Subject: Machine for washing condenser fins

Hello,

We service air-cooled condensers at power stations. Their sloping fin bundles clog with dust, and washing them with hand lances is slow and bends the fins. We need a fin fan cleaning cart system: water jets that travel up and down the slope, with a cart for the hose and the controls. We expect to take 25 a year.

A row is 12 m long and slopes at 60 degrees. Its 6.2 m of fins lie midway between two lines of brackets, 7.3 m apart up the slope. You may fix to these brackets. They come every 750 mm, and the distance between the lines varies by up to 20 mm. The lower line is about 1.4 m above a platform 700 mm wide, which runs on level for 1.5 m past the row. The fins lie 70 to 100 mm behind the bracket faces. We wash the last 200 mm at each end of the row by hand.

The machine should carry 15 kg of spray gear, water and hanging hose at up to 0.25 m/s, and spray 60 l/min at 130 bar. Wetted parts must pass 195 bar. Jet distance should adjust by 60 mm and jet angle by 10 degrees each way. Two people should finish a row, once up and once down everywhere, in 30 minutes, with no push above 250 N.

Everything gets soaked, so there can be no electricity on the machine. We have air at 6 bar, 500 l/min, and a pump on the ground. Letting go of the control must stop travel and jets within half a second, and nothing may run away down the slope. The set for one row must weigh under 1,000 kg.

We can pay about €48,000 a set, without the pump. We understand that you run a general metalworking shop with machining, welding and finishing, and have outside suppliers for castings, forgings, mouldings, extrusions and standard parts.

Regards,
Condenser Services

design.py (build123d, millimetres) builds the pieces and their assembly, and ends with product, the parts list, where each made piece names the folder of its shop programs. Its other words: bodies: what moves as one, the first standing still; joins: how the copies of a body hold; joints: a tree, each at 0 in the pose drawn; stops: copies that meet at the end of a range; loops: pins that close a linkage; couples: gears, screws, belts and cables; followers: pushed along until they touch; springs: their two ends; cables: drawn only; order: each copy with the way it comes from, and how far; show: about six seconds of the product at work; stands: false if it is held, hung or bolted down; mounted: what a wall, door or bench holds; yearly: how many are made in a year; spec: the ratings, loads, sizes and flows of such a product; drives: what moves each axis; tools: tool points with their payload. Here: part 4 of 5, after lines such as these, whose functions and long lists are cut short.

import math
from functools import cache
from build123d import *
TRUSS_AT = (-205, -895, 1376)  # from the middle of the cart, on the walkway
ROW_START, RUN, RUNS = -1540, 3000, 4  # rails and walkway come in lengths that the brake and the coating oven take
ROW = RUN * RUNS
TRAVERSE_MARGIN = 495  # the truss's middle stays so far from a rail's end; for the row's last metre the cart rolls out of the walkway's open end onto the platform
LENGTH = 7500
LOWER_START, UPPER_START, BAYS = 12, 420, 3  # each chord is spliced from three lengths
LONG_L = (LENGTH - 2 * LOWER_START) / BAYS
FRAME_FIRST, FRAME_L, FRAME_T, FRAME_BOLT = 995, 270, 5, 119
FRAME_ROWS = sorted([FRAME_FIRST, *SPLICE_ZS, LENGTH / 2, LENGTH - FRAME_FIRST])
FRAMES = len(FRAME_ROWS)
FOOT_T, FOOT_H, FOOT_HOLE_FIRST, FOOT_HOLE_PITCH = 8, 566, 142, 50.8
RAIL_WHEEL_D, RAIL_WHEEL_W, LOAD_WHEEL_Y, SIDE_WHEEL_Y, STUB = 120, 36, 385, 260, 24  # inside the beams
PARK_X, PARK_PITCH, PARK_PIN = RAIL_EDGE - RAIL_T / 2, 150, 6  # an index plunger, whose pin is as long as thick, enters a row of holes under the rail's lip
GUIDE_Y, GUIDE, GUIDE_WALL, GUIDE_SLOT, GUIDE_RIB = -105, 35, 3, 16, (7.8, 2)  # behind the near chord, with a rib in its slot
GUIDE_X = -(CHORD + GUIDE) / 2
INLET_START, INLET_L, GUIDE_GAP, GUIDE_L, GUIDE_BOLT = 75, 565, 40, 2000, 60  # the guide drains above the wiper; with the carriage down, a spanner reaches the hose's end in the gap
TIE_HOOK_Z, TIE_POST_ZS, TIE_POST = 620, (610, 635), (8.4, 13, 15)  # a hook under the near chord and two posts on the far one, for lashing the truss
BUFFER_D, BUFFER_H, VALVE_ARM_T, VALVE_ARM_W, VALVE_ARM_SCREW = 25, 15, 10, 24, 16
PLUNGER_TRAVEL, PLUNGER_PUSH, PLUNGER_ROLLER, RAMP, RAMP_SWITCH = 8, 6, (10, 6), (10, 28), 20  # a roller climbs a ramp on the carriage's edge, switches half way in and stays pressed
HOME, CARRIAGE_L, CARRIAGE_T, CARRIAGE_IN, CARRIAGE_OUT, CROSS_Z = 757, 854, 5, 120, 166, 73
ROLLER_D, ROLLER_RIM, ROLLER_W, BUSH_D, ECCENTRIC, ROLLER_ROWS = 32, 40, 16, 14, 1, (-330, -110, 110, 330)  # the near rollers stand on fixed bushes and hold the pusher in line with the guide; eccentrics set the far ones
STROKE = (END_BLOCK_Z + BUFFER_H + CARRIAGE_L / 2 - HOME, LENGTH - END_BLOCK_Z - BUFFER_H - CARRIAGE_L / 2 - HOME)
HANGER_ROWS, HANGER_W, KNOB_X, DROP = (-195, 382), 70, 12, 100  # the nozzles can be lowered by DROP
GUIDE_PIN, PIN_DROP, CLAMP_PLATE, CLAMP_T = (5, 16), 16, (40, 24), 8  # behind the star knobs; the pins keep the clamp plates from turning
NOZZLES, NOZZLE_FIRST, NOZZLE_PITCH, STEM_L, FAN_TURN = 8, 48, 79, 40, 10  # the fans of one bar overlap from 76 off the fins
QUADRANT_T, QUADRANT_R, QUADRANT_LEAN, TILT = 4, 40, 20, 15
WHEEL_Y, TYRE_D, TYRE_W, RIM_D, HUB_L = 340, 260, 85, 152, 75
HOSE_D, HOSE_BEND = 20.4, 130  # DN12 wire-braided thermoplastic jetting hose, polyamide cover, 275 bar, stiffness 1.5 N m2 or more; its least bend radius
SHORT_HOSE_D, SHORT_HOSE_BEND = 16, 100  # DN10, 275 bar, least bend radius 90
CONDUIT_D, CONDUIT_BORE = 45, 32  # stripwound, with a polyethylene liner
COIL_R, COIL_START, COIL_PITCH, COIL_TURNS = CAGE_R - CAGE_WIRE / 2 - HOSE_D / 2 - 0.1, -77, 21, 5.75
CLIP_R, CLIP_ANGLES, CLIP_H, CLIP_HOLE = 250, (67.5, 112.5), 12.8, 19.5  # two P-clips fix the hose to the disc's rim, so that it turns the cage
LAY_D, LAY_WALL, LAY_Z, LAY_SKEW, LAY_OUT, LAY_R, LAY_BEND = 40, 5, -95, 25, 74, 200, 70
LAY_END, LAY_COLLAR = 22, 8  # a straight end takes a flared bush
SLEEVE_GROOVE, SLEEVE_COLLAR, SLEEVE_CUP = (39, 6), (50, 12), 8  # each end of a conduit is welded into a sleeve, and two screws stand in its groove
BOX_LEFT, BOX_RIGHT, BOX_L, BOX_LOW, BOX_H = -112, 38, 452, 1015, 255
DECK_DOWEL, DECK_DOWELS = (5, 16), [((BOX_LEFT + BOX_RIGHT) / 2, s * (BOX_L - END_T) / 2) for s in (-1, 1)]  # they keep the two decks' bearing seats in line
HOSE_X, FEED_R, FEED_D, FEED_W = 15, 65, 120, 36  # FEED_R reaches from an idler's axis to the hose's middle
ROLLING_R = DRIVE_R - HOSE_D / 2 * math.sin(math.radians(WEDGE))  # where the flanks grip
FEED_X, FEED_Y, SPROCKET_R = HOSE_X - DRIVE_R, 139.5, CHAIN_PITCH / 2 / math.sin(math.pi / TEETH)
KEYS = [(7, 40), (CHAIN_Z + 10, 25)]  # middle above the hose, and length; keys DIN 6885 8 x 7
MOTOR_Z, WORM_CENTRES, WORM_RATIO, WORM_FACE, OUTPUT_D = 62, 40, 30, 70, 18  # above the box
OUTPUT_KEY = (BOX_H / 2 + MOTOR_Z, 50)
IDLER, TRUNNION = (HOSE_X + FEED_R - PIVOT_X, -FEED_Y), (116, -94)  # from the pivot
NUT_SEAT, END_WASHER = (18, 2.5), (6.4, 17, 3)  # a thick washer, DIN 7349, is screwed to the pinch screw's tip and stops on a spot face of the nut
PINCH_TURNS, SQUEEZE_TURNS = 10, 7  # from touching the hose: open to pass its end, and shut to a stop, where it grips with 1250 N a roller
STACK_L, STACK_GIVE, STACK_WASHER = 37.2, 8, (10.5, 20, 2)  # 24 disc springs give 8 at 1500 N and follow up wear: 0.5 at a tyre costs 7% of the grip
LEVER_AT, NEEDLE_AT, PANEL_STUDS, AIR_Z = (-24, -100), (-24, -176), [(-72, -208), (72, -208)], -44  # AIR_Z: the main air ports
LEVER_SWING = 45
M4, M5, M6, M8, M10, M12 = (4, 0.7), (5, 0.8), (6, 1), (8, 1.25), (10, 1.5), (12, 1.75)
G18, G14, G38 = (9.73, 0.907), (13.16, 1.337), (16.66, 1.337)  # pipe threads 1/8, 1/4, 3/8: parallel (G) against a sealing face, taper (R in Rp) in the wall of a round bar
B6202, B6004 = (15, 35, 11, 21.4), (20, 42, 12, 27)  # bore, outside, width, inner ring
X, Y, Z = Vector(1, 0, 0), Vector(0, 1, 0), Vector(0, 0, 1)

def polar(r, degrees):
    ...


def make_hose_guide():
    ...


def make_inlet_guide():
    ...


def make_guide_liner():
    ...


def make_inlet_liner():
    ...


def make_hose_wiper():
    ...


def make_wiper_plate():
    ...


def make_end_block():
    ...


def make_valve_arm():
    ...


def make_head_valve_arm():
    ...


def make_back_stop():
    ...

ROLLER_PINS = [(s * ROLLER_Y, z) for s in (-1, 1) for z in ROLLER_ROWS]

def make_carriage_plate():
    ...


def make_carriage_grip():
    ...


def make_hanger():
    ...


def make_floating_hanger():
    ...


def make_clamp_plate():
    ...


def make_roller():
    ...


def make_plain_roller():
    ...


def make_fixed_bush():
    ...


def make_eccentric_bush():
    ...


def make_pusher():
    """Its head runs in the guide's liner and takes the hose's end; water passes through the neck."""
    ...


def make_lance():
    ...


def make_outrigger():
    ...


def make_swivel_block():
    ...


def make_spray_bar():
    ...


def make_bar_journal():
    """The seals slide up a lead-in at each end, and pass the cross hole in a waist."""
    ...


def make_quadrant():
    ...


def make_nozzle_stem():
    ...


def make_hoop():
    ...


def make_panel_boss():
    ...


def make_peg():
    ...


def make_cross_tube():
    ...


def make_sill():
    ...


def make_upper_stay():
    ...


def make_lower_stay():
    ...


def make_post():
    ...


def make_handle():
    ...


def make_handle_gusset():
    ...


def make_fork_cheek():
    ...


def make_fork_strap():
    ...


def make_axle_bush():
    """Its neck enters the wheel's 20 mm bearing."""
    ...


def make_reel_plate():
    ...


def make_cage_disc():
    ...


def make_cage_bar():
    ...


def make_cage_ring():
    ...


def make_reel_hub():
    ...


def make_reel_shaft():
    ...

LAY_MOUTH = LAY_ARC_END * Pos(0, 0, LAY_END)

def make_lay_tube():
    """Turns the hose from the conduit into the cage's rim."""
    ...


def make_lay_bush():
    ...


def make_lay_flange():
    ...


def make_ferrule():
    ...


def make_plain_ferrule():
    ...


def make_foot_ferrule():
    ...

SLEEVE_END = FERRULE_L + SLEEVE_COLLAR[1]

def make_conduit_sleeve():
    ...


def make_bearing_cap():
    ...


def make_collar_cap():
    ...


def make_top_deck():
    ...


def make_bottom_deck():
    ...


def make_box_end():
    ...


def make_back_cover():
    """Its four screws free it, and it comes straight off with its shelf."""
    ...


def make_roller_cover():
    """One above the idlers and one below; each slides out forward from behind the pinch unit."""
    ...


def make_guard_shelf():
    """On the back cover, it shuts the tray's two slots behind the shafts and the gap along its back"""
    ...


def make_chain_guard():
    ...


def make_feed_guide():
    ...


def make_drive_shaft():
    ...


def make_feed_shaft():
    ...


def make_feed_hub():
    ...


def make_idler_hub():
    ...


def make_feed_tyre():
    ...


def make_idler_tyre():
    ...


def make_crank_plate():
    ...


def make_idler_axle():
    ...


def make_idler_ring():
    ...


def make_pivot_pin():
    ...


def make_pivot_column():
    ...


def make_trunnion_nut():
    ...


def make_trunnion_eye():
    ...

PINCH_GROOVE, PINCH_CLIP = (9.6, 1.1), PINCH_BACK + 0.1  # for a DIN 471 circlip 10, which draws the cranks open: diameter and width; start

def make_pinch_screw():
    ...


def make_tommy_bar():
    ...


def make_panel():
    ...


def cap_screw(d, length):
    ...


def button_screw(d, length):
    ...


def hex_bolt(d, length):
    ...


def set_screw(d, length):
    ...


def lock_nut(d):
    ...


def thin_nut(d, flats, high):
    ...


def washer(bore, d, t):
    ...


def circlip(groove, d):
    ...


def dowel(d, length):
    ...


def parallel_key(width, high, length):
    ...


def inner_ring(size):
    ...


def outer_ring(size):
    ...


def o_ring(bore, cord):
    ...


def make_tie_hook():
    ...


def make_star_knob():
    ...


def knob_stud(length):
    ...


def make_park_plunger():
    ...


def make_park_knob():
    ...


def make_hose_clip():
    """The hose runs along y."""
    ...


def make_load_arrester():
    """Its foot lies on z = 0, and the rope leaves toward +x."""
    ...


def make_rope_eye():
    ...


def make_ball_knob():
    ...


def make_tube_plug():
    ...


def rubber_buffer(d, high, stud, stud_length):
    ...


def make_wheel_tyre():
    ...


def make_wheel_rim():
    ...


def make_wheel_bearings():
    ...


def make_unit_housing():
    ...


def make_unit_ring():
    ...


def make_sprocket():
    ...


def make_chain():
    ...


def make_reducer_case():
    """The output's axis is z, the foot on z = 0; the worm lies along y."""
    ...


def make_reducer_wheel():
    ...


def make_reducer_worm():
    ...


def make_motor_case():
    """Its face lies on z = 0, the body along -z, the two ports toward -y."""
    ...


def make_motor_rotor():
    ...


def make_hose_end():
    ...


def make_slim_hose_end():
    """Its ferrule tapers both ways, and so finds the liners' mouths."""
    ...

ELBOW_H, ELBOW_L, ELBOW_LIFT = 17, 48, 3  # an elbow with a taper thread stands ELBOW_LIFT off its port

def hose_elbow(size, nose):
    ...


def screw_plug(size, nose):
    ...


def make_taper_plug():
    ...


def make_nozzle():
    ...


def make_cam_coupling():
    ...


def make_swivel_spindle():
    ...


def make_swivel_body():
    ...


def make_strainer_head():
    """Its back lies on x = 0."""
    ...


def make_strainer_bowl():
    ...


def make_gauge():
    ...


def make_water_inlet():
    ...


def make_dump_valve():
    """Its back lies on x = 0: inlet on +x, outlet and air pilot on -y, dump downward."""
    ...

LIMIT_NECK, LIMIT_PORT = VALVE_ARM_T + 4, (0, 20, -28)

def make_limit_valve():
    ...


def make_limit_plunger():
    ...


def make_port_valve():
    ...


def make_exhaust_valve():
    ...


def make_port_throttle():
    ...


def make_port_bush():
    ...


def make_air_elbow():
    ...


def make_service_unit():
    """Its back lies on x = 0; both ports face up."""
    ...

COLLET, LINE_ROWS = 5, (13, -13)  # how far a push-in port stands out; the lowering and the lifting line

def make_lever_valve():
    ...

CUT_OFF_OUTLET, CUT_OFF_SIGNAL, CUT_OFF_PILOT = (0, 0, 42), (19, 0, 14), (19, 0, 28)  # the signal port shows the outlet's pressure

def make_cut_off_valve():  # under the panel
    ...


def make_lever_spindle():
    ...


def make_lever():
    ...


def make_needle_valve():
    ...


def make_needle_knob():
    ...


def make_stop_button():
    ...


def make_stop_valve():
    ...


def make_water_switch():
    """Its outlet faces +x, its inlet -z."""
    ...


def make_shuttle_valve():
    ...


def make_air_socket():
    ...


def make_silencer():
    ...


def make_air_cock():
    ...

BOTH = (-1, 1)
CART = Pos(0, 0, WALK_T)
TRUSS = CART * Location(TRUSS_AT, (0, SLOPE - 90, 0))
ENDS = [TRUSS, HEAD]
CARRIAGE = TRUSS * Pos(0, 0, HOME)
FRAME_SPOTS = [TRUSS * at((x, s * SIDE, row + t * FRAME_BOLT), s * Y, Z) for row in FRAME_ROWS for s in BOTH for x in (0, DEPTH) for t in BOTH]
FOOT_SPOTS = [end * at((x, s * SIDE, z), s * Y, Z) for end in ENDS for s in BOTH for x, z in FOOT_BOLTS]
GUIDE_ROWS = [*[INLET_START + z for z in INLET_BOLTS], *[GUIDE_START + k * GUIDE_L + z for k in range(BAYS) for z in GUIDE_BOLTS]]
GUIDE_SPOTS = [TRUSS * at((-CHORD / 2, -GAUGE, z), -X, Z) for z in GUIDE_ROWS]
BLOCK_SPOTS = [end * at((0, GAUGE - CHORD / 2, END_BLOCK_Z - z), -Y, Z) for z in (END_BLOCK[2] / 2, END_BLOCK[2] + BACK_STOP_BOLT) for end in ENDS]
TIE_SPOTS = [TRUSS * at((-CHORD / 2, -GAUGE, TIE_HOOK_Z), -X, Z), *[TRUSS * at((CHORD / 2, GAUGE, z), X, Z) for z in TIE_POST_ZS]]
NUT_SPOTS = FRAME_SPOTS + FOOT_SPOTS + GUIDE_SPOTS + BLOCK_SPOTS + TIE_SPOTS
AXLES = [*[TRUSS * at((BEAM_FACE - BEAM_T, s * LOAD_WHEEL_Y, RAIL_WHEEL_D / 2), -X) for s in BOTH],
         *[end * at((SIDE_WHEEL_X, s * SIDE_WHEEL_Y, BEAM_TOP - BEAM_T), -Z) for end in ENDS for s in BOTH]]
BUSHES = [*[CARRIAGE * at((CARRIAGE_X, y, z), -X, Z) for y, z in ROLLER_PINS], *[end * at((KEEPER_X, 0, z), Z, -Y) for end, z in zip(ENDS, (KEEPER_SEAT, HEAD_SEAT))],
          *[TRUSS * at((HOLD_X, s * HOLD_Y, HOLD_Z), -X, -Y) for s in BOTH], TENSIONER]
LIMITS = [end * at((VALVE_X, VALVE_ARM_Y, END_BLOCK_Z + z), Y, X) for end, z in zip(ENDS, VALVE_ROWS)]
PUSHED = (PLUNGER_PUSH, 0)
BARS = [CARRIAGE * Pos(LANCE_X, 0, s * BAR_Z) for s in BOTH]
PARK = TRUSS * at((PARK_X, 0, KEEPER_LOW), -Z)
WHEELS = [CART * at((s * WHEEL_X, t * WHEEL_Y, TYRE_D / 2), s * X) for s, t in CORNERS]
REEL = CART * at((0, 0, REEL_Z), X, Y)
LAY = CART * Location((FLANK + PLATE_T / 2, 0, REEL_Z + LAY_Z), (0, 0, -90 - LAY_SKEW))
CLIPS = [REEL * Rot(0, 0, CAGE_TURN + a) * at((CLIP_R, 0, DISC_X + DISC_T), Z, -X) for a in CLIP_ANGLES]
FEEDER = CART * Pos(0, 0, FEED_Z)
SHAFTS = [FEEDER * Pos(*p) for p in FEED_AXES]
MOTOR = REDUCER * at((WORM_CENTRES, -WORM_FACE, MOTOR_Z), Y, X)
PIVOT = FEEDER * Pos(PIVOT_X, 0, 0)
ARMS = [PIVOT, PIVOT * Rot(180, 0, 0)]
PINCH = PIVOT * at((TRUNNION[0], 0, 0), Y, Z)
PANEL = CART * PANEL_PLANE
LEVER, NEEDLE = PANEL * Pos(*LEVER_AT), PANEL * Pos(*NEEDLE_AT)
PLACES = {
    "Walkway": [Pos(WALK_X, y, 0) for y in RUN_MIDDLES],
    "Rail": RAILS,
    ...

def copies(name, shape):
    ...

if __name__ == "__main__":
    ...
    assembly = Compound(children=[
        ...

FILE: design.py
        *copies("Hose wiper", make_hose_wiper()),  # Hose wiper
        *copies("Wiper plate", make_wiper_plate()),  # Wiper plate
        *copies("Wiper screw", button_screw(4, 12)),  # Wiper screw
        *copies("Load arrester", make_load_arrester()),  # Load arrester
        *copies("Arrester bolt", cap_screw(8, 25)),  # Arrester bolt
        *copies("Rope eye", make_rope_eye()),  # Rope eye
        *copies("Rope nut", lock_nut(8)),  # Rope nut
        *copies("Beam nut", lock_nut(8)),  # Beam nut
        *copies("Park knob", make_park_knob()),  # Park knob
        *copies("Park plunger", make_park_plunger()),  # Park plunger
        *copies("Cam coupling", make_cam_coupling()),  # Cam coupling
        *copies("Hose guide", make_hose_guide()),  # Hose guide
        *copies("Inlet guide", make_inlet_guide()),  # Inlet guide
        *copies("Guide liner", make_guide_liner()),  # Guide liner
        *copies("Inlet liner", make_inlet_liner()),  # Inlet liner
        *copies("Liner screw", set_screw(5, 5)),  # Liner screw
        *copies("Guide washer", washer(8.4, 16, 1.6)),  # Guide washer
        *copies("Guide screw", button_screw(8, 16)),  # Guide screw
        *copies("Tie hook", make_tie_hook()),  # Tie hook
        *copies("Tie post", washer(*TIE_POST)),  # Tie post
        *copies("Tie screw", cap_screw(8, 25)),  # Tie screw
        *copies("End block", make_end_block()),  # End block
        *copies("End block screw", cap_screw(8, 90)),  # End block screw
        *copies("Valve arm", make_valve_arm()),  # Valve arm
        *copies("Head valve arm", make_head_valve_arm()),  # Head valve arm
        *copies("Valve arm screw", cap_screw(6, 20)),  # Valve arm screw
        *copies("Back stop", make_back_stop()),  # Back stop
        *copies("Back stop screw", cap_screw(8, 30)),  # Back stop screw
        *copies("Buffer", rubber_buffer(BUFFER_D, BUFFER_H, 6, 18)),  # Buffer
        *copies("Limit valve", make_limit_valve()),  # Limit valve
        *copies("Limit plunger", make_limit_plunger()),  # Limit plunger
        *copies("Carriage plate", make_carriage_plate()),  # Carriage plate
        *copies("Carriage grip", make_carriage_grip()),  # Carriage grip
        *copies("Hanger", make_hanger()),  # Hanger
        *copies("Floating hanger", make_floating_hanger()),  # Floating hanger
        *copies("Fixed bush", make_fixed_bush()),  # Fixed bush
        *copies("Eccentric bush", make_eccentric_bush()),  # Eccentric bush
        *copies("Roller", make_roller()),  # Roller
        *copies("Plain roller", make_plain_roller()),  # Plain roller
        *copies("Roller screw", button_screw(8, 20)),  # Roller screw
        *copies("Pusher", make_pusher()),  # Pusher
        *copies("Pusher screw", cap_screw(6, 16)),  # Pusher screw
        *copies("Lance", make_lance()),  # Lance
        *copies("Outrigger", make_outrigger()),  # Outrigger
        *copies("Guide pin", dowel(*GUIDE_PIN)),  # Guide pin
        *copies("Clamp plate", make_clamp_plate()),  # Clamp plate
        *copies("Star knob", make_star_knob()),  # Star knob
        *copies("Knob stud", knob_stud(20)),  # Knob stud
        *copies("Swivel block", make_swivel_block()),  # Swivel block
        *copies("Bar seal", o_ring(25, 2.5)),  # Bar seal
        *copies("Block plug", screw_plug(G38, 11)),  # Block plug
        *copies("Spray bar", make_spray_bar()),  # Spray bar
        *copies("Bar journal", make_bar_journal()),  # Bar journal
        *copies("Quadrant", make_quadrant()),  # Quadrant
        *copies("Bar plug", make_taper_plug()),  # Bar plug
        *copies("Nozzle stem", make_nozzle_stem()),  # Nozzle stem
        *copies("Nozzle", make_nozzle()),  # Nozzle
        *copies("Slim hose end", make_slim_hose_end()),  # Slim hose end
        *copies("Hose end", make_hose_end()),  # Hose end
        *copies("Hose elbow", hose_elbow(G38, 11)),  # Hose elbow
        *copies("Hoop", make_hoop()),  # Hoop
        *copies("Sill", make_sill()),  # Sill
        *copies("Cross tube", make_cross_tube()),  # Cross tube
        *copies("Upper stay", make_upper_stay()),  # Upper stay
        *copies("Lower stay", make_lower_stay()),  # Lower stay
        *copies("Post", make_post()),  # Post
        *copies("Handle", make_handle()),  # Handle
        *copies("Peg", make_peg()),  # Peg
        *copies("Handle gusset", make_handle_gusset()),  # Handle gusset
        *copies("Reel plate", make_reel_plate()),  # Reel plate
        *copies("Plate washer", washer(8.4, 24, 2)),  # Plate washer
        *copies("Plate stud", cap_screw(8, 25)),  # Plate stud
        *copies("Plate nut", lock_nut(8)),  # Plate nut
        *copies("Fork cheek", make_fork_cheek()),  # Fork cheek
        *copies("Fork strap", make_fork_strap()),  # Fork strap
        *copies("Tube plug", make_tube_plug()),  # Tube plug
        *copies("Wheel tyre", make_wheel_tyre()),  # Wheel tyre
        *copies("Wheel rim", make_wheel_rim()),  # Wheel rim
        *copies("Wheel bearings", make_wheel_bearings()),  # Wheel bearings
        *copies("Axle bush", make_axle_bush()),  # Axle bush
        *copies("Axle bolt", hex_bolt(12, 140)),  # Axle bolt
        *copies("Axle nut", lock_nut(12)),  # Axle nut
        *copies("Reel bearing housing", make_unit_housing()),  # Reel bearing housing
        *copies("Reel bearing ring", make_unit_ring()),  # Reel bearing ring
        *copies("Reel bearing screw", set_screw(6, 5)),  # Reel bearing screw
        *copies("Reel bearing bolt", hex_bolt(12, 35)),  # Reel bearing bolt
        *copies("Reel bearing nut", lock_nut(12)),  # Reel bearing nut
        *copies("Cage disc", make_cage_disc()),  # Cage disc
        *copies("Cage bar", make_cage_bar()),  # Cage bar
        *copies("Cage ring", make_cage_ring()),  # Cage ring
        *copies("Hose clip", make_hose_clip()),  # Hose clip
        *copies("Clip screw", button_screw(6, 16)),  # Clip screw
        *copies("Clip nut", lock_nut(6)),  # Clip nut
        *copies("Reel hub", make_reel_hub()),  # Reel hub
        *copies("Reel hub screw", set_screw(8, 12)),  # Reel hub screw
        *copies("Reel shaft", make_reel_shaft()),  # Reel shaft
        *copies("Reel elbow", hose_elbow(G14, 11)),  # Reel elbow
        *copies("Swivel spindle", make_swivel_spindle()),  # Swivel spindle
        *copies("Swivel body", make_swivel_body()),  # Swivel body
        *copies("Lay tube", make_lay_tube()),  # Lay tube
        *copies("Lay bush", make_lay_bush()),  # Lay bush
        *copies("Lay flange", make_lay_flange()),  # Lay flange
        *copies("Lay screw", cap_screw(6, 16)),  # Lay screw
        *copies("Lay nut", lock_nut(6)),  # Lay nut
        *copies("Ferrule", make_ferrule()),  # Ferrule
        *copies("Plain ferrule", make_plain_ferrule()),  # Plain ferrule
        *copies("Foot ferrule", make_foot_ferrule()),  # Foot ferrule
        *copies("Conduit sleeve", make_conduit_sleeve()),  # Conduit sleeve
        *copies("Ferrule screw", set_screw(5, 8)),  # Ferrule screw
        *copies("Ferrule cap screw", cap_screw(5, 16)),  # Ferrule cap screw
        *copies("Strainer head", make_strainer_head()),  # Strainer head
        *copies("Strainer bowl", make_strainer_bowl()),  # Strainer bowl
        *copies("Gauge", make_gauge()),  # Gauge
        *copies("Water inlet", make_water_inlet()),  # Water inlet
        *copies("Service unit", make_service_unit()),  # Service unit
        *copies("Ear screw", cap_screw(8, 16)),  # Ear screw
        *copies("Dump valve", make_dump_valve()),  # Dump valve
        *copies("Dump outlet", make_water_inlet()),  # Dump outlet
        *copies("Dump screw", cap_screw(6, 12)),  # Dump screw
        *copies("Bottom deck", make_bottom_deck()),  # Bottom deck
        *copies("Top deck", make_top_deck()),  # Top deck
        *copies("Box end", make_box_end()),  # Box end
        *copies("Deck dowel", dowel(*DECK_DOWEL)),  # Deck dowel
        *copies("Deck screw", button_screw(6, 25)),  # Deck screw
        *copies("Mounting screw", cap_screw(8, 30)),  # Mounting screw
        *copies("Back cover", make_back_cover()),  # Back cover
        *copies("Roller cover", make_roller_cover()),  # Roller cover
        *copies("Cover screw", button_screw(5, 10)),  # Cover screw
        *copies("Chain guard", make_chain_guard()),  # Chain guard
        *copies("Guard shelf", make_guard_shelf()),  # Guard shelf
        *copies("Tensioner washer", washer(8.4, 24, 2)),  # Tensioner washer
        *copies("Tensioner screw", button_screw(8, 20)),  # Tensioner screw
        *copies("Guard screw", button_screw(4, 8)),  # Guard screw
        *copies("Feed guide", make_feed_guide()),  # Feed guide
        *copies("Feed guide screw", button_screw(5, 16)),  # Feed guide screw
        *copies("Bearing cap", make_bearing_cap()),  # Bearing cap
        *copies("Collar cap", make_collar_cap()),  # Collar cap
        *copies("Cap screw", button_screw(5, 16)),  # Cap screw
        *copies("Bearing 6004 inner", inner_ring(B6004)),  # Bearing 6004 inner
        *copies("Bearing 6004 outer", outer_ring(B6004)),  # Bearing 6004 outer
        *copies("Feed shaft", make_feed_shaft()),  # Feed shaft
        *copies("Drive shaft", make_drive_shaft()),  # Drive shaft
        *copies("Hub key", parallel_key(8, 7, KEYS[0][1])),  # Hub key
        *copies("Sprocket key", parallel_key(8, 7, KEYS[1][1])),  # Sprocket key
        *copies("Output key", parallel_key(6, 6, OUTPUT_KEY[1])),  # Output key
        *copies("Feed hub", make_feed_hub()),  # Feed hub
        *copies("Feed tyre", make_feed_tyre()),  # Feed tyre
        *copies("Idler tyre", make_idler_tyre()),  # Idler tyre
        *copies("Sprocket", make_sprocket()),  # Sprocket
        *copies("Hub screw", set_screw(6, 10)),  # Hub screw
        *copies("Chain", make_chain()),  # Chain
        *copies("Reducer case", make_reducer_case()),  # Reducer case
        *copies("Reducer wheel", make_reducer_wheel()),  # Reducer wheel
        *copies("Reducer worm", make_reducer_worm()),  # Reducer worm
        *copies("Reducer screw", cap_screw(8, 20)),  # Reducer screw
        *copies("Motor case", make_motor_case()),  # Motor case
        *copies("Motor rotor", make_motor_rotor()),  # Motor rotor
        *copies("Motor screw", cap_screw(6, 20)),  # Motor screw
        *copies("Port valve", make_port_valve()),  # Port valve
        *copies("Port throttle", make_port_throttle()),  # Port throttle
        *copies("Exhaust valve", make_exhaust_valve()),  # Exhaust valve
        *copies("Exhaust throttle", make_port_throttle()),  # Exhaust throttle
        *copies("Port bush", make_port_bush()),  # Port bush
        *copies("Air elbow", make_air_elbow()),  # Air elbow
        *copies("Pivot pin", make_pivot_pin()),  # Pivot pin
        *copies("Pivot column", make_pivot_column()),  # Pivot column
        *copies("Column screw", set_screw(6, 6)),  # Column screw
        *copies("Crank plate", make_crank_plate()),  # Crank plate
        *copies("Idler axle", make_idler_axle()),  # Idler axle
        *copies("Idler hub", make_idler_hub()),  # Idler hub
        *copies("Idler ring", make_idler_ring()),  # Idler ring
        *copies("Idler screw", button_screw(8, 16)),  # Idler screw
        *copies("Trunnion nut", make_trunnion_nut()),  # Trunnion nut
        *copies("Trunnion eye", make_trunnion_eye()),  # Trunnion eye
        *copies("Pinch screw", make_pinch_screw()),  # Pinch screw
        *copies("Pinch clip", circlip(PINCH_GROOVE[0], 14)),  # Pinch clip
        *copies("End washer", washer(*END_WASHER)),  # End washer
        *copies("End screw", button_screw(6, 12)),  # End screw
        *copies("Pinch washer", washer(*STACK_WASHER)),  # Pinch washer
        *copies("Pinch spring", washer(10.2, 20, STACK_L)),  # Pinch spring
        *copies("Tommy bar", make_tommy_bar()),  # Tommy bar
        *copies("Ball knob", make_ball_knob()),  # Ball knob
        *copies("Panel", make_panel()),  # Panel
        *copies("Panel boss", make_panel_boss()),  # Panel boss
        *copies("Panel screw", button_screw(5, 12)),  # Panel screw
        *copies("Panel stud", button_screw(5, 10)),  # Panel stud
        *copies("Panel nut", lock_nut(5)),  # Panel nut
        *copies("Lever valve", make_lever_valve()),  # Lever valve
        *copies("Lever spindle", make_lever_spindle()),  # Lever spindle
        *copies("Lever valve nut", thin_nut(32, 38, 7)),  # Lever valve nut
        *copies("Lever", make_lever()),  # Lever
        *copies("Cut-off valve", make_cut_off_valve()),  # Cut-off valve
        *copies("Needle valve", make_needle_valve()),  # Needle valve
        *copies("Needle nut", thin_nut(12, 16, 4)),  # Needle nut
        *copies("Needle knob", make_needle_knob()),  # Needle knob
        *copies("Stop button", make_stop_button()),  # Stop button
        *copies("Stop valve", make_stop_valve()),  # Stop valve
        *copies("Water switch", make_water_switch()),  # Water switch
        *copies("Shuttle valve", make_shuttle_valve()),  # Shuttle valve
        *copies("Air socket", make_air_socket()),  # Air socket
        *copies("Air cock", make_air_cock()),  # Air cock
        *copies("Silencer", make_silencer()),  # Silencer
        *copies("Bulkhead nut", thin_nut(16, 22, 6)),  # Bulkhead nut
    ])


# ---------------------------------------------------------------- The product's description
AL_PROFILE, AL_BAR, AL_SHEET, STAINLESS, WET = "aluminium 6063-T6", "aluminium 6061-T6", "aluminium 5052-H32", "stainless steel 304", "stainless steel 316"
ANODISED, BRIGHT, YELLOW, SITE_GREY, BLACK, RED, RUBBER = "aluminium", "stainless steel", "#9c9c0c paint", "#d2d4d0 paint", "black plastic", "#b8141c paint", "black rubber"
WHEEL = "foam-filled wheel 3.00-4, 260 x 85, on sealed bearings, bore 20, 150 kg"
FLANGED = "stainless two-bolt flanged bearing unit, shaft 25, bolts 99 apart"
ROTARY = "water swivel G3/8 with face seal, 90 degrees, stainless, 275 bar, turning torque 2 N m"
FILTER = "in-line high-pressure strainer G3/8, 100 mesh, 275 bar"
WORM_BOX = "worm reducer size 40, 30:1, 45 N m, hollow shaft 18, input IEC 56 B5"
AIR_MOTOR = "oil-free reversible air vane motor 0.3 kW, 2.15 N m at 1300 rpm and 6 bar, with a spring brake of 4 N m that air releases through a port of its own"
METER_OUT = "one-way flow control valve G1/4, meter-out, with lock nut, 1100 l/min"
QUICK_EXHAUST = "quick-exhaust valve G1/4 with exhaust throttle, lock nut and silencer, 1500 l/min"
SELECTOR = "rotary air valve 4/3, exhaust centre, spring return to the middle, 10 bar, 1100 l/min"
WATER_BAR, JET_FORCE = 130, 170  # bar at the nozzles; N of all sixteen jets
LIMIT = "roller plunger limit valve 3/2, venting when pressed, M12 x 1, 8 mm travel, stainless"
INDEXER = "index plunger M12x1.5, pin 6, travel 6, with rest position, stainless"


def male(size, length, start=(0, 0, 0), way=-Z):
    return {"male": True, "d": size[0], "pitch": size[1], "from": start, "to": tuple(Vector(start) + way * length)}


def female(size, length, start=(0, 0, 0), way=-Z):
    return {**male(size, length, start, way), "male": False}


def made(folder, material, finish, **more):
    return {"folder": folder, "material": material, "finish": finish, **more}


def standard(name, finish=BRIGHT):
    return {"bought": name, "finish": finish, "material": STAINLESS}


def unit(name, finish, *threads, material=STAINLESS, **more):
    return {"bought": name, "finish": finish, "material": material, **({"threads": list(threads)} if threads else {}), **more}


SLOT_NUT = unit("T-slot nut for profile, slot 8, M8, drop-in with ball, stainless", BRIGHT, female(M8, 7.6, (0, 0, 1.2)), grams=12.6)


def some(name, *numbers):
    """Those copies of a piece, or all of them."""
    return [f"{name}-{k}" for k in numbers or range(1, len(PLACES[name]) + 1)]


def every(*names):
    return [copy for name in names for copy in some(name)]


def spot(place, *point):
    return tuple((place * Pos(*point)).position) if point else tuple(place.position)


def way_of(place, way=Z):
    return tuple(round(v, 6) for v in (place * Pos(way)).position - place.position)


def place_of(copy):
    name, _, number = copy.rpartition("-")
    return PLACES[name][int(number) - 1]


OUT, UPHILL = Vector(way_of(TRUSS, X)), Vector(way_of(TRUSS, Z))


def put(names, way=None, travel=60, **more):
    return {"put": names, **({"from": tuple(way), "travel": travel} if way is not None else {}), **more}


def fit(names, travel=40, way=Z):
    """Steps that bring each copy in from its own z, or another of its axes."""
    ways = {}
    for copy in names:
        ways.setdefault(tuple(v + 0.0 for v in way_of(place_of(copy), way)), []).append(copy)
    return [put(same, Vector(w), travel) for w, same in ways.items()]


def group(name, *steps):
    return {"group": name, "steps": list(steps)}


def bearing(size, k, way, travel=30):
    names = [f"Bearing {size} {ring}-{k}" for ring in ("inner", "outer")]
    return put(names, Vector(way_of(place_of(names[0]), way)), travel)


def wheel_steps(k):
    return [bearing(6202, 2 * k - 1, -Z), *fit(some("Wheel spacer", k)), bearing(6202, 2 * k, Z)]


def pair(k):
    return 2 * k - 1, 2 * k


def span(k, count):
    return range(count * (k - 1) + 1, count * k + 1)


def slot_nuts(spots):
    """Those of one of the lists of places."""
    return [f"Slot nut-{k}" for k, p in enumerate(NUT_SPOTS, 1) if any(p is q for q in spots)]


def bay_steps(k):
    """Four chords, and the nuts for the hose guide, which can't pass a splice."""
    upper = some("Long chord", 7, 8) if k == 2 else some("Short chord", *pair(1 + k // BAYS))
    nuts = slot_nuts([p for p, z in zip(GUIDE_SPOTS, GUIDE_ROWS) if (z - LOWER_START) // LONG_L == k - 1] + TIE_SPOTS * (k == 1))
    return [put(some("Long chord", *pair(k)) + upper, UPHILL if k > 1 else None, 100), put(nuts, UPHILL, LONG_L), *[put(some("Splice bar", *span(k, 8)), UPHILL, 100)] * (k < BAYS)]


def under_beam(nuts, up, side=1):
    return put(nuts, path=[tuple(-OUT * 15), (0, 70 * side, 0), tuple(-up * 110)])


def end_steps(k):
    """The foot (1) or the head (2)."""
    end, wheels = ENDS[k - 1], ((1, 2, 3, 4), (5, 6))[k - 1]
    up, side = Vector(way_of(end, Z)), Vector(way_of(end, Y))
    near, far = pair(k)
    hold_downs = [put(every("Hold-down arm"), OUT), *fit(some("Keeper bolt", 5, 6, 7, 8), 50), under_beam(some("Beam nut", 5, 6), up, 1), under_beam(some("Beam nut", 7, 8), up, -1)]
    rollers = [*fit(some("Plain roller", 1, 2), 100), *fit(some("Eccentric bush", 7, 8), 100), *fit(every("Hold-down screw"), 70)]
    return [put(some("Beam", k)), put(some("Beam end", near), -side), put(some("Beam end", far), side), *hold_downs * (k == 1),
            *[put([f"@rail wheel {w}"], -up, 200) for w in wheels], *fit(some("Stub screw", near, far) + every("Load screw") * (k == 1)), *rollers * (k == 1),
            put(some("Hook plate", near), -side), put(some("Hook plate", far), side), *fit(some("Hook screw", *span(k, 4))), *fit(some("Hook washer", near, far)), *fit(some("Hook bolt", near, far)),
            put(some("Foot plate", near, far), up, 150), put(some("Cleat", near, far), OUT), *fit(some("Cleat screw", *span(k, 8))),
            put([f"@keeper {k}"], -up, 150), *fit(some("Keeper bolt", near, far), 50), under_beam(some("Beam nut", near, far), up)]


def roller_steps(arm, roller, bush, screw):
    return [put([arm]), *fit([roller]), *fit(some("Eccentric bush", bush)), *fit([screw], 110)]


def behind_lip(nuts):
    return put(nuts, path=[tuple(Vector(way_of(PANEL, Y)) * 15), tuple(Vector(way_of(PANEL, -Z)) * 70)])


def side_steps(k):
    """The far (1) or the near (2) side frame of the cart."""
    out = X * BOTH[k - 1]
    return [put(some("Hoop", k)), put(some("Sill", k), -Z, 120), put(some("Upper stay", *pair(k)), -Z, 30), put(some("Lower stay", *pair(k)), Z, 30), put(some("Reel plate", k), out), put(some("Peg", k), -out), put(some("Handle gusset", k), out),
            put(some("Panel boss", *pair(k)), out), *[put([f"@fork {f}"], out) for f in pair(k)]]


def shaft_steps(k, shaft):
    return [put([shaft]), *fit(some("Hub key", k)), put([f"@feed roller {k}"], Z, 280), *fit(some("Sprocket key", k)), put(some("Sprocket", k), Z, 200), *fit(some("Hub screw", *pair(k))),
            bearing(6004, k, -Z), bearing(6004, k + 2, Z, 130)]


def arm_steps(k, trunnion_copy):
    up, (low, high) = Vector(way_of(ARMS[k - 1])), pair(k)
    return [put(some("Crank plate", low)), put(some("Idler axle", k), up), *fit(some("Idler screw", low)), put([f"@idler {k}"], up), put(some("Idler ring", k), up), put([trunnion_copy], up), put(some("Crank plate", high), up), *fit(some("Idler screw", high))]


ORDER = [
    put(["Walkway-1", "Rail-1", "Upper rail-1"]),
    *[step for k in range(1, RUNS) for step in (put(some("Rail dowel", *pair(k), *pair(RUNS - 1 + k)), Y), put([f"{name}-{k + 1}" for name in ("Walkway", "Rail", "Upper rail")], Y))],
    *[group(f"frame {k}", put(some("Frame web", k)), put(some("Frame side", 2 * k - 1), -Y), put(some("Frame side", 2 * k), Y)) for k in range(1, FRAMES + 1)],
    *[group(f"rail wheel {k}", put(some("Rail wheel", k)), *wheel_steps(k), *fit(some("Load axle", k), 80, -Z), *fit(some("Load ring", k), 20)) for k in (1, 2)],
    *[group(f"rail wheel {k}", put(some("Rail wheel", k)), *wheel_steps(k), *fit(some("Stub axle", k - 2), 70, -Z), *fit(some("Stub clip", k - 2), 20)) for k in range(3, 7)],
    group("keeper 1", *roller_steps("Keeper-1", "Roller-9", 5, "Keeper roller screw-1")), group("keeper 2", *roller_steps("Head keeper-1", "Roller-10", 6, "Head roller screw-1")),
    group("foot", *end_steps(1), put(["Conduit socket-1"], OUT), *fit(every("Socket bolt"), 70), *fit(some("Beam nut", 9, 10), 20), *fit(["Hose wiper-1"]), *fit(["Wiper plate-1"]), *fit(every("Wiper screw"))),
    group("head", *end_steps(2), put(["Load arrester-1"], OUT, 100), *fit(some("Arrester bolt", 1, 2)), *fit(some("Beam nut", 11, 12), 20)),
    group("carriage", put(["Carriage plate-1"]), put(every("Hanger", "Floating hanger"), -Y), put(["Carriage grip-1"], OUT), *fit(some("Roller", *range(1, 9))), *fit(every("Fixed bush") + some("Eccentric bush", 1, 2, 3, 4)), *fit(every("Roller screw")),
          put(["Pusher-1"], -OUT), *fit(every("Pusher screw")), *fit(["Slim hose end-1", "Hose elbow-1"], 20), *fit(["Rope eye-1"]), *fit(["Arrester bolt-3"]), *fit(["Rope nut-1"])),
    *[group(f"bar {k}", put(some("Spray bar", k)), put(some("Bar journal", k), -Y, 350), put(some("Quadrant", k), -Y, 300)) for k in (1, 2)],
    group("lance", put(["Lance-1"]), *fit(every("Swivel block")), put(every("Outrigger"), OUT), *fit(every("Guide pin"), 20), put(every("Bar seal"), -Y), put(["@bar 1"], -Y, 350), put(["@bar 2"], -Y, 350),
          put(["Star knob-3", "Knob stud-3"], -Y), put(["Star knob-4", "Knob stud-4"], -Y), *fit(every("Bar plug")), *fit(every("Nozzle stem")), *fit(every("Nozzle")), *fit(["Block plug-1", "Hose elbow-2"], 20)),
    *[group(f"end block {k}", put(some("End block", k)), *fit(some("Buffer", k)), *fit([arm]), *fit(some("Valve arm screw", k)), put([f"Limit valve-{k}", f"Limit plunger-{k}"], Y * BOTH[k - 1]))
      for k, arm in enumerate(every("Valve arm", "Head valve arm"), 1)],
    group("inlet guide", put(["Inlet guide-1"]), put(["Inlet liner-1"], -UPHILL, INLET_L), *fit(some("Liner screw", 1, 2, 3), 10)),
    group("guide", put(["Guide liner-1"]), put(["Hose guide-1"], -UPHILL, GUIDE_L), *fit(some("Liner screw", 4, 5, 6), 10), put(["Hose guide-2"], UPHILL, 2 * GUIDE_L), put(["Hose guide-3"], UPHILL, GUIDE_L)),
    group("truss", *[step for k in range(1, BAYS + 1) for step in bay_steps(k)], *fit(every("Splice screw")),
          put(slot_nuts(FRAME_SPOTS + FOOT_SPOTS), -UPHILL, LENGTH), *[put([f"@frame {k}"], -UPHILL, FRAME_ROWS[k - 1] + FRAME_L) for k in range(FRAMES, 0, -1)], *fit(every("Frame screw")),
          put(["@inlet guide"], -OUT), put(["@guide"], -OUT), *fit(every("Guide washer", "Tie post")), *fit(every("Guide screw", "Tie screw", "Tie hook")), put(["@carriage"], -UPHILL, HOME + CARRIAGE_L),
          put(slot_nuts(BLOCK_SPOTS[::2]), -UPHILL, 320), put(slot_nuts(BLOCK_SPOTS[1::2]), UPHILL, 320), put(["@end block 1"], -UPHILL, 520), put(["@end block 2"], UPHILL, 580), *fit(every("End block screw"), 100), put(every("Back stop"), OUT), *fit(every("Back stop screw")),
          put(["@foot"], -UPHILL, FOOT_H), put(["@head"], UPHILL, FOOT_H), *fit(every("Foot washer")), *fit(every("Foot screw")),
          put(["@lance"], path=[(0, -12, 0), tuple(-OUT * 200)]), put(every("Clamp plate"), path=[(0, 6, 0), tuple(-OUT * 60)]), put(["Star knob-1", "Knob stud-1"], -Y, 30), put(["Star knob-2", "Knob stud-2"], -Y, 30), *fit(["Cam coupling-1"]), *fit(["Foot ferrule-1"], 60)),
    put(["@truss"], -Y, 1200), put(every("Park knob", "Park plunger"), -UPHILL), *fit(every("Rail stop", "Upper stop"), way=-Y), *fit(every("Rail stop screw")), *fit(every("Rail bumper")),
    *[group(f"fork {k}", put(some("Fork cheek", k)), put(some("Fork strap", k), Z)) for k in range(1, 5)],
    *[group(f"side {k}", *side_steps(k)) for k in (1, 2)],
    *[group(f"wheel {k}", put([f"Wheel {part}-{k}" for part in ("rim", "tyre", "bearings")]), *fit(some("Axle bush", *pair(k)), 50, -Z)) for k in range(1, 5)],
    group("cage", put(["Cage disc-1", "Cage ring-1"]), put(["Reel hub-1"], X), *fit(every("Cage bar"), 90, X), *fit(every("Hose clip")), *fit(every("Clip screw")), *fit(every("Clip nut"))),
    group("lay tube", put(["Lay tube-1"]), put(["Lay flange-1"], Vector(way_of(LAY, -X)), 160), *fit(["Lay bush-1"])),
    group("strainer", put(every("Strainer head", "Strainer bowl")), *fit(["Gauge-1", "Water inlet-1", "Hose elbow-3"])),
    group("dump valve", put(["Dump valve-1"]), *fit(["Hose end-2", "Hose elbow-4", "Dump outlet-1"])),
    *[group(f"box end {k}", put(some("Box end", k)), put([f"Deck dowel-{2 * k - 1}"], -Z), put([f"Deck dowel-{2 * k}"], Z)) for k in (1, 2)],
    group("box", put(["Bottom deck-1"]), put(["@box end 1", "@box end 2"], Z), *fit(some("Deck screw", 1, 2, 3, 4)), *fit(some("Bearing cap", 1, 2)), *fit(some("Cap screw", *range(1, 7)))),
    group("tray", put(["Chain guard-1"]), put(["Tensioner washer-1"], Z), put(["Plain roller-3"], Z), put(["Eccentric bush-9"], Z), put(["Tensioner washer-2"], -Z), *fit(["Tensioner screw-1"]),
          put(every("Feed guide"), -Z), *fit(every("Feed guide screw"))),
    group("back cover", put(["Back cover-1"]), put(["Guard shelf-1"], X)),
    group("lid", put(["Top deck-1"]), *fit(["Collar cap-1"]), *fit(some("Cap screw", 7, 8, 9))),
    *[group(f"feed roller {k}", put(some("Feed hub", k)), put(some("Feed tyre", k), in_place="poured")) for k in (1, 2)],

    *[group(f"shaft {k}", *shaft_steps(k, shaft)) for k, shaft in ((1, "Feed shaft-1"), (2, "Drive shaft-1"))],
    *[group(f"idler {k}", put(some("Idler hub", k)), put(some("Idler tyre", k), in_place="poured"), *wheel_steps(6 + k)) for k in (1, 2)],
    *[group(f"arm {k}", *arm_steps(k, copy)) for k, copy in ((1, "Trunnion nut-1"), (2, "Trunnion eye-1"))],
    group("pinch", put(["@arm 1"]), put(["Pinch screw-1"], Y), *fit(["End washer-1"], 20), *fit(["End screw-1"], 20), *[put([copy], Y, 80) for copy in ("Pinch washer-1", "Pinch spring-1", "Pinch washer-2", "@arm 2")],
          put(["Pinch clip-1"], Y, 20), put(["Tommy bar-1"], Z), *fit(every("Ball knob"))),
    group("panel", put(["Panel-1"]), put(every("Lever valve", "Lever spindle"), Vector(way_of(PANEL, -Z))), *fit(["Needle valve-1"], 60, -Z), *fit(["Lever valve nut-1", "Needle nut-1"]), *fit(every("Lever", "Needle knob")),
          *fit(every("Cut-off valve"), 20), put(["Stop valve-1"], path=[(-16, 0, 0), tuple(Vector(way_of(PANEL, -Z)) * 60)]), *fit(["Stop button-1"]), *fit(every("Panel stud")), *fit(every("Panel nut")), *fit(every("Air socket")), behind_lip(some("Bulkhead nut", 1, 2, 3))),
    group("gear motor", put(every("Reducer case", "Reducer wheel", "Reducer worm")), put(every("Motor case", "Motor rotor"), -Y), *fit(every("Motor screw"), 170)),
    group("water switch", put(["Water switch-1"]), *fit(["Shuttle valve-1"])),
    group("cart", put(["@side 1"]), put(every("Cross tube"), X), put(["@side 2"], X), put(["Handle-1"], -Y), put(every("Post"), Z), *fit(every("Tube plug"), 16),
          *[put([f"Reel bearing housing-{k}", f"Reel bearing ring-{k}"], X * BOTH[k - 1]) for k in (1, 2)], *fit(every("Reel bearing bolt")), *fit(every("Reel bearing nut")),
          *[put(names, path=[(-60, 0, 0), (0, 0, -700)]) for names in (some("Plate washer", 1, 2), every("Plate stud"))], *fit(some("Plate washer", 3, 4)), *fit(every("Plate nut")),
          put(["@strainer"], X), put(["Service unit-1"], -X), put(["@dump valve"], X), *fit(every("Ear screw", "Dump screw"), 20),
          put(["@cage"], -Z, 750), put(["Reel shaft-1"], X, 360), *fit(every("Reel bearing screw", "Reel hub screw"), 14), *fit(["Reel elbow-1"], 20), put(every("Swivel spindle", "Swivel body"), -X), *fit(["Hose end-1"], 20),
          put(["@lay tube"], X, 100, turn={"at": spot(LAY, 0, 0, LAY_R), "axis": way_of(LAY, Y), "angle": LAY_BEND + 25}), *fit(every("Lay screw"), 18), put(every("Lay nut"), path=[(-28, 0, 0), (0, 0, -450)]), *fit(["Plain ferrule-1"]),
          *[put([f"@wheel {k}"], -Z, 200) for k in range(1, 5)], *fit(every("Axle bolt"), 150), *fit(every("Axle nut")),
          put(["@panel"], Vector(way_of(PANEL)), 120), *fit(every("Panel screw")), *fit(["Air cock-1"], 20), behind_lip(["Bulkhead nut-4"]),
          put(["@water switch"], path=[(34, 0, 0), tuple(Vector(way_of(PANEL, -Z)) * 30), (-130, 0, 0)]), *fit(["Needle nut-2", "Silencer-1"]), *fit(["Bulkhead nut-5"], 20),
          put(["@box"], Z), *fit(every("Mounting screw")), put(["@shaft 1"], Z, 260), put(["@shaft 2"], Z, 260), put(["@tray"], X, 160), *fit(every("Guard screw"), 20),
          put(["Chain-1"], in_place="opened"), put(["@lid"], Z, 130), *fit(some("Deck screw", 5, 6, 7, 8)),
          put(every("Pivot column"), X), put(["@pinch"], X, 100), put(["Pivot pin-1"], Z, BOX_H), *fit(every("Column screw"), 14),
          put(every("Roller cover"), path=[(1, 0, 0), (0, -BOX_L - 20, 0)]), put(["@back cover"], -X), *fit(every("Cover screw")),
          *fit(["Output key-1"]), put(["@gear motor"], Z, 120), *fit(every("Reducer screw")),
          put(every("Port valve", "Port throttle"), Z), put(every("Exhaust valve", "Exhaust throttle"), Z), *fit(every("Port bush")), *fit(every("Air elbow")), *fit(every("Ferrule"))),
    put(["@cart"], -Y, 2100), *fit(every("Conduit sleeve"), 50), *fit(every("Ferrule screw", "Ferrule cap screw"), 12),  # then the hose is threaded from the cage to the pusher
]

WELDS = [*[(f"Frame web-{k}", side) for k in range(1, FRAMES + 1) for side in some("Frame side", *pair(k))], *[(f"Beam-{k}", end) for k in (1, 2) for end in some("Beam end", *pair(k))],
         *[("Carriage plate-1", copy) for copy in every("Hanger", "Floating hanger", "Carriage grip")], *[("Lance-1", copy) for copy in every("Swivel block", "Outrigger")], *zip(every("Bar journal") * 2, every("Spray bar", "Quadrant")),
         *[(f"Hoop-{k}", copy) for k in (1, 2) for copy in (f"Sill-{k}", f"Handle gusset-{k}", f"Peg-{k}", *some("Upper stay", *pair(k)), *every("Cross tube"))],
         *[(f"Sill-{k}", copy) for k in (1, 2) for copy in some("Lower stay", *pair(k))], *[(f"Reel plate-{k}", copy) for k in (1, 2) for copy in some("Upper stay", *pair(k)) + some("Lower stay", *pair(k))],
         *[("Handle-1", copy) for copy in every("Handle gusset")], *zip(["Hoop-2"] * 2 + some("Cross tube", 4, 5, 4, 5), every("Post")), *zip(every("Fork cheek"), every("Fork strap")),
         *[(f"{tube}-{k}", cheek) for k in (1, 2) for tube in ("Hoop", "Sill") for cheek in some("Fork cheek", *pair(k))], *zip(some("Hoop", 1, 1, 2, 2), every("Panel boss")),
         *[(copy, bar) for bar in every("Cage bar") for copy in ("Cage disc-1", "Cage ring-1")], ("Cage disc-1", "Reel hub-1"), ("Lay tube-1", "Lay flange-1"), ("Back cover-1", "Guard shelf-1")]  # all TIG; a journal is seal-welded at both ends, a quadrant on its outer face only
PRESSED = [*[(wheel, ring) for k, wheel in enumerate(every("Rail wheel", "Idler hub"), 1) for ring in some("Bearing 6202 outer", *pair(k))], *zip(["Feed shaft-1", "Drive shaft-1"] * 2, every("Bearing 6004 inner")),
           *zip(some("Box end", 1, 1, 2, 2), every("Deck dowel")), *zip(every("Outrigger"), every("Guide pin")), *zip(every("Upper stay", "Lower stay") + some("Hoop", 1, 1, 2, 2), every("Tube plug")), ("Pinch screw-1", "Tommy bar-1"), ("Lever spindle-1", "Lever-1"), ("Needle valve-1", "Needle knob-1")]


def arm_body(k):
    return [*some("Crank plate", *pair(k)), *some("Idler screw", *pair(k)), *some("Bearing 6202 inner", *pair(6 + k)), f"Idler axle-{k}", f"Idler ring-{k}", f"Wheel spacer-{6 + k}"]


def shaft_body(k):
    return [*[f"{name}-{k}" for name in ("Hub key", "Sprocket key", "Feed hub", "Feed tyre", "Sprocket")], *some("Hub screw", *pair(k)), *some("Bearing 6004 inner", k, k + 2)]


BODIES = {
    "site": every("Walkway", "Rail", "Upper rail", "Rail dowel", "Rail stop", "Rail stop screw", "Upper stop", "Rail bumper"),
    "truss": [*every("Long chord", "Short chord", "Splice bar", "Splice screw", "Slot nut", "Frame side", "Frame web", "Frame screw", "Foot plate", "Foot washer", "Foot screw", "Beam", "Beam end", "Hook plate", "Hook washer",
                     "Hook bolt", "Hook screw", "Cleat", "Cleat screw", "Load axle", "Load ring", "Load screw", "Stub axle", "Stub screw", "Stub clip", "Keeper", "Keeper bolt", "Keeper roller screw", "Conduit socket", "Socket bolt", "Beam nut", "Cam coupling",
                     "Head keeper", "Head roller screw", "Hold-down arm", "Hold-down screw", "Park plunger", "Load arrester", "Hose guide", "Inlet guide", "Guide liner", "Inlet liner", "Liner screw", "Guide washer", "Guide screw",
                     "End block", "End block screw", "Valve arm", "Head valve arm", "Valve arm screw", "Back stop", "Back stop screw", "Buffer", "Limit valve", "Hose wiper", "Wiper plate", "Wiper screw", "Tie hook", "Tie post", "Tie screw"),
              *some("Bearing 6202 inner", *range(1, 13)), *some("Wheel spacer", *range(1, 7)), *some("Eccentric bush", 5, 6, 7, 8), *some("Arrester bolt", 1, 2), "Foot ferrule-1", "Conduit sleeve-4", *some("Ferrule screw", 5, 6)],
    **{f"rail wheel {k}": [f"Rail wheel-{k}", *some("Bearing 6202 outer", *pair(k))] for k in range(1, 7)},
    **{f"roller {k}": some("Roller", k) for k in range(1, 11)},
    **{f"plain roller {k}": some("Plain roller", k) for k in range(1, 4)},
    **{f"plunger {k}": some("Limit plunger", k) for k in (1, 2)},
    "park pin": every("Park knob"),
    "carriage": [*every("Carriage plate", "Carriage grip", "Hanger", "Floating hanger", "Fixed bush", "Roller screw", "Pusher", "Pusher screw", "Slim hose end", "Rope eye", "Rope nut"), *some("Eccentric bush", 1, 2, 3, 4), "Arrester bolt-3", "Hose elbow-1"],
    "lance": [*every("Lance", "Outrigger", "Guide pin", "Clamp plate", "Star knob", "Knob stud", "Swivel block", "Bar seal", "Block plug"), "Hose elbow-2"],
    **{f"bar {k}": [f"Spray bar-{k}", f"Bar journal-{k}", f"Quadrant-{k}", *some("Bar plug", *pair(k)), *some("Nozzle stem", *span(k, NOZZLES)), *some("Nozzle", *span(k, NOZZLES))] for k in (1, 2)},
    **{f"wheel {k}": [f"Wheel tyre-{k}", f"Wheel rim-{k}"] for k in range(1, 5)},
    "reel": every("Cage disc", "Cage bar", "Cage ring", "Hose clip", "Clip screw", "Clip nut", "Reel hub", "Reel hub screw", "Reel shaft", "Reel elbow", "Swivel spindle", "Reel bearing ring", "Reel bearing screw"),
    "front roller": ["Feed shaft-1", *shaft_body(1)],
    "drive roller": ["Drive shaft-1", "Output key-1", "Reducer wheel-1", *shaft_body(2)],
    "rotor": every("Motor rotor", "Reducer worm"),
    **{f"arm {k}": arm_body(k) for k in (1, 2)},
    **{f"idler {k}": [f"Idler hub-{k}", f"Idler tyre-{k}", *some("Bearing 6202 outer", *pair(6 + k))] for k in (1, 2)},
    "trunnion nut": every("Trunnion nut"),
    "trunnion eye": ["Trunnion eye-1", "Pinch washer-2"],
    "pinch screw": [*every("Pinch screw", "Pinch clip", "End washer", "End screw", "Pinch spring", "Tommy bar", "Ball knob"), "Pinch washer-1"],
    "lever": every("Lever spindle", "Lever"),
}
BODIES["cart"] = [copy for copy in every(*PLACES) if not any(copy in body for body in BODIES.values())]


def joint(name, kind, on, moves, place, axis=Z, **more):
    return {"name": name, "type": kind, "on": on, "moves": moves, "at": spot(place), "axis": way_of(place, axis), **more}


def spin(body, on, place):
    return joint(body, "hinge", on, body, place)


def rolled(place, radius, toward, moved):
    """Degrees that a free wheel turns, which touches its track on the side toward."""
    return math.degrees(Vector(way_of(place)).dot(moved.cross(toward)) / radius)


def stroke_to(mm):
    """The hose turns the idlers as it passes."""
    return {"stroke": mm, "idler 1": mm * FEED_RATIO, "idler 2": mm * FEED_RATIO, "plain roller 3": mm * FEED_RATIO * SPROCKET_R / (ROLLER_RIM / 2),
            **{f"roller {k}": rolled(p, ROLLER_D / 2, Y * math.copysign(1, y), UPHILL * mm) for k, (p, (y, z)) in enumerate(zip(BUSHES, ROLLER_PINS), 1)}}


def step_to(mm):
    """Truss and cart are pushed along the row together."""
    return {"traverse": mm, "cart travel": mm, **{f"wheel {k}": rolled(p, TYRE_D / 2, -Z, Y * mm) for k, p in enumerate(WHEELS, 1)},
            **{f"rail wheel {k}": rolled(p, RAIL_WHEEL_D / 2, -UPHILL if k <= 2 else -OUT, Y * mm) for k, p in enumerate(AXLES, 1)}}


TRAVERSE = (ROW_START + TRAVERSE_MARGIN - TRUSS_AT[1], ROW_START + ROW - TRAVERSE_MARGIN - TRUSS_AT[1])
FEED_RATIO = math.degrees(1 / ROLLING_R)  # degrees of a feed roller for each mm of stroke
JOINTS = [
    joint("traverse", "slide", "site", "truss", TRUSS, Y, range=TRAVERSE, after={"park": PARK_PIN}, holds_by=["Park knob-1", "Rail-1"]),
    joint("park", "slide", "truss", "park pin", PARK, range=[0, PARK_PIN], holds_by=["Park knob-1", "Park plunger-1"]),
    joint("stroke", "slide", "truss", "carriage", CARRIAGE, range=STROKE),
    joint("nozzle height", "slide", "carriage", "lance", CARRIAGE * Pos(KNOB_X, CARRIAGE_IN, 0), X, range=[-DROP, 0], holds_by=["Outrigger-1", "Hanger-1"]),
    *[joint(f"tilt {k}", "hinge", "lance", f"bar {k}", bar, Y, range=[-TILT, TILT], holds_by=[f"Quadrant-{k}", f"Swivel block-{k}"]) for k, bar in enumerate(BARS, 1)],
    *[spin(f"rail wheel {k}", "truss", p * Pos(0, 0, RAIL_WHEEL_W / 2)) for k, p in enumerate(PLACES["Rail wheel"], 1)],
    *[spin(f"roller {k}", "carriage" if k <= 8 else "truss", p) for k, p in enumerate(PLACES["Roller"], 1)],
    *[spin(f"plain roller {k}", "truss" if k <= 2 else "cart", p) for k, p in enumerate(PLACES["Plain roller"], 1)],
    *[joint(f"plunger {k}", "slide", "truss", f"plunger {k}", p, range=[z - PLUNGER_TRAVEL, z]) for k, (p, z) in enumerate(zip(LIMITS, PUSHED), 1)],
    joint("cart travel", "slide", "site", "cart", CART, Y, range=TRAVERSE, lifts_off=True, comes_out=True),  # it rolls on its tyres, tied to the truss by the conduit
    *[spin(f"wheel {k}", "cart", p) for k, p in enumerate(WHEELS, 1)],
    spin("reel", "cart", REEL),
    joint("feed", "hinge", "cart", "drive roller", SHAFTS[1]),
    spin("front roller", "cart", SHAFTS[0]),
    spin("rotor", "cart", MOTOR),
    *[joint(f"arm {k}", "hinge", "cart", f"arm {k}", PIVOT) for k in (1, 2)],
    *[spin(f"idler {k}", f"arm {k}", FEEDER * Pos(HOSE_X + FEED_R, s * FEED_Y, 0)) for k, s in ((1, -1), (2, 1))],
    spin("trunnion nut", "arm 1", PLACES["Trunnion nut"][0]),
    joint("pinch", "screw", "trunnion nut", "pinch screw", PINCH * Pos(0, 0, TRUNNION[1]), pitch=M12[1], range=[-360 * PINCH_TURNS, 360 * SQUEEZE_TURNS], after={"pinch spring.slide": 0}),
    joint("pinch spring", "turn-slide", "pinch screw", "trunnion eye", PINCH * Pos(0, 0, -TRUNNION[1]), range={"slide": [-STACK_GIVE, 0]}),
    joint("lever", "hinge", "cart", "lever", LEVER, range=[-LEVER_SWING, LEVER_SWING], holds_by="hand"),
]
COUPLES = [
    {"follows": "feed", "drive": "stroke", "ratio": -FEED_RATIO, "cable": True},
    {"follows": "rotor", "drive": "feed", "ratio": WORM_RATIO, "between": ["Reducer worm-1", "Reducer wheel-1"], "unit": True},
    {"follows": "front roller", "drive": "feed", "between": ["Sprocket-1", "Sprocket-2"], "belt": "Chain-1"},
    {"follows": "reel", "drive": "stroke", "ratio": math.degrees(1 / COIL_R), "cable": True},
]


def via(body, place, point, way=None):
    return [body, spot(place, *point), *([way_of(place, Vector(way).normalized())] if way else [])]


def mouth(body, copy, point, way):
    return via(body, place_of(copy), point, way)


def line(d, finish, *through):
    return {"d": d, "finish": finish, "through": list(through)}


def port(copy, point, way, lead):
    """A fitting's mouth, and the corner that lies lead before it."""
    return [spot(place_of(copy), *point), spot(place_of(copy), *(Vector(point) + way * lead))]


def collet(copy, seat, lead):
    return port(copy, Vector(seat[0]) + seat[1] * COLLET, seat[1], lead)


def flow(inlet, entry, outlet, leaving, bore):
    return {"of": "water", "bar": WATER_BAR, "in": spot(place_of(inlet), *entry), "out": spot(place_of(outlet), *leaving), "bore": bore}


def on(place, *points):
    return [spot(place, *p) for p in points]


def bent(body, r, *corners):
    """Points and directions along straight runs, with each corner rounded to r."""
    points = [Vector(c) for c in corners]
    ways = [(b - a).normalized() for a, b in zip(points, points[1:])]
    through = [(points[0], ways[0])]
    for corner, u, v in zip(points[1:], ways, ways[1:]):
        half = math.radians(u.get_angle(v)) / 2
        through += [(corner - u * r * math.tan(half), u), (corner + (v - u).normalized() * r * (1 / math.cos(half) - 1), (u + v).normalized()), (corner + v * r * math.tan(half), v)]
    return [[body, tuple(p), tuple(w)] for p, w in through + [(points[-1], ways[-1])]]


def tube(d, finish, start, *rest, r=None):
    """A line on the cart from one port, round corners, to another port."""
    return line(d, finish, *bent("cart", r or 3.1 * d, *start, *rest[:-1], *rest[-1][::-1]))


CUP_FLOOR, CUP_MOUTH, SLEEVE, ELBOW_SLEEVE = (0, 0, SLEEVE_END - SLEEVE_CUP), (0, 0, SLEEVE_END), (0, 0, 52), (ELBOW_L, 0, ELBOW_H)
REAR_WAY = [mouth("cart", "Conduit sleeve-1", CUP_MOUTH, Z), *[via("cart", CART, p) for p in ((236, 255, 495), (238, 372, 522), (205, 494, 640), (165, 575, 787), (115, 608, 945), (65, 579, 1068), (28, 470, 1136))],
            mouth("cart", "Conduit sleeve-2", CUP_MOUTH, -Z)]
FRONT_LOOP = [(15, -372, 1141), (14, -462, 1124), (14, -545, 1080), (14, -640, 1028), (8, -745, 1000), (-18, -850, 1016), (-66, -935, 1074), (-122, -988, 1160)]
FRONT_WAY = [mouth("cart", "Conduit sleeve-3", CUP_MOUTH, Z), *[via("cart" if p[1] > -800 else "truss", CART, p) for p in FRONT_LOOP], mouth("truss", "Conduit sleeve-4", CUP_MOUTH, -Z)]
COIL = [via("reel", REEL, (*polar(199, 30), -58)), *[via("reel", p, (0, 0, CLIP_H), -Y) for p in CLIPS], via("reel", REEL, (*polar(268, 152), COIL_START)),
        *[via("reel", REEL, (*polar(COIL_R, 180 + a), COIL_START + COIL_PITCH * a / 360), (*polar(1, 270 + a), 0)) for a in range(0, round(360 * COIL_TURNS) + 1, 30)]]
LAY_WAY = [via("cart", CART, (46, -130, 820)), via("cart", CART, (41, -190, 735)), via("cart", LAY * LAY_MOUTH, (0, 0, LAY_COLLAR), -Z),
           *[via("cart", LAY, (polar(LAY_R, a)[1], 0, LAY_R - polar(LAY_R, a)[0]), (-polar(1, a)[0], 0, -polar(1, a)[1])) for a in (LAY_BEND, LAY_BEND / 2, 0)]]
FEEDER_WAY = [via(body, FEEDER, (HOSE_X, y, 0), -Y) for body, y in (("cart", BOX_L / 2), ("drive roller", FEED_Y), ("cart", 0), ("cart", -BOX_L / 2))]


def pilot(k, *to_valve):
    """From a cut-off valve, up behind the panel and forward under the feeder, then strapped along the far side of the conduit, to a limit valve."""
    side, under = 6 * k, BOX_LOW - 16
    out = bent("cart", 13, *port(f"Cut-off valve-{k}", CUT_OFF_PILOT, X, 14), spot(PANEL, 34 + 2 * side, -55, AIR_Z - 33), *on(CART, (-42 + side, -148 + side, under), (-42 + side, -BOX_L / 2 - 20, under)))
    along = [via("cart" if y > -800 else "truss", CART, (x - 39 + side, y + 20 * (y < -800), z)) for x, y, z in FRONT_LOOP[2:-1]]
    return line(4, AIR, *out, *along, *bent("truss", 13, *on(TRUSS, (2 + side, -66 - side, -160)), *to_valve, *on(LIMITS[k - 1], LIMIT_PORT)))


# Supplies. There is no electricity on the machine, which works in spray.
#   Water, 62 L/min at 160 bar (130 at the nozzles), from a pump on the ground: inlet plug, strainer with gauge, dump valve, swivel, reel shaft, pressure hose, pusher, jumper, lance, sixteen nozzles.
#   The dump valve stands open, to a plug for the return hose to the pump's tank, unless pilot air holds it shut.
#   Air, 6 bar and 450 L/min, free of oil: venting cock, service unit, stop valve, lever valve, and in each motor line a cut-off valve and a port valve. The lever valve's exhaust is always open, and blows out beyond the far flange.
#   The lowering line's port valve is a quick-exhaust valve: while the motor lifts, its spent air leaves there, and not through the line and the panel.
#   The port valves throttle what leaves the motor, and are set and sealed with the full payload to 250 mm/s each way; the bare carriage then climbs at 335, and nothing descends faster than half the arrester's locking speed.
#   The speed needle, in the lifting line beyond its cut-off valve, slows both directions from there.
#   The shuttle valve takes its air from the outlet of either cut-off valve, before any throttle. It frees the brake and, through the water switch, shuts the dump valve; with the switch off the carriage runs dry.
#   The lever is held to run. Let go, it springs to the middle and vents both lines: within 0.3 s, at any setting of the needle, the brake falls in and the water is dumped.
#   The stop button shuts the supply and vents the line that the lever holds open, with the same result. Unlatching it, or opening the cock, starts nothing while the lever is in the middle.
#   Each limit valve vents the pilot of one cut-off valve, which shuts that direction only; the motor spends the air beyond it, and brake and dump valve fall back.
#   One socket gives air for a tool; the other two take test gauges on the motor lines.
AIR = "grey plastic"
CABLES = [  # the pale hose is the whip for site air
    line(CONDUIT_D, BRIGHT, mouth("cart", "Conduit sleeve-1", CUP_FLOOR, Z), *REAR_WAY, mouth("cart", "Conduit sleeve-2", CUP_FLOOR, -Z)),
    line(CONDUIT_D, BRIGHT, mouth("cart", "Conduit sleeve-3", CUP_FLOOR, Z), *FRONT_WAY, mouth("truss", "Conduit sleeve-4", CUP_FLOOR, -Z)),
    line(HOSE_D, RUBBER, mouth("reel", "Reel elbow-1", ELBOW_SLEEVE, X), *COIL, *LAY_WAY, *REAR_WAY, *FEEDER_WAY, *FRONT_WAY, via("truss", TRUSS, (GUIDE_X, GUIDE_Y, INLET_START), Z), mouth("carriage", "Slim hose end-1", SLEEVE, -Z)),
    line(SHORT_HOSE_D, RUBBER, mouth("carriage", "Hose elbow-1", ELBOW_SLEEVE, X), via("carriage", CARRIAGE, (GUIDE_X, 45, 170), Z), mouth("lance", "Hose elbow-2", ELBOW_SLEEVE, -X)),
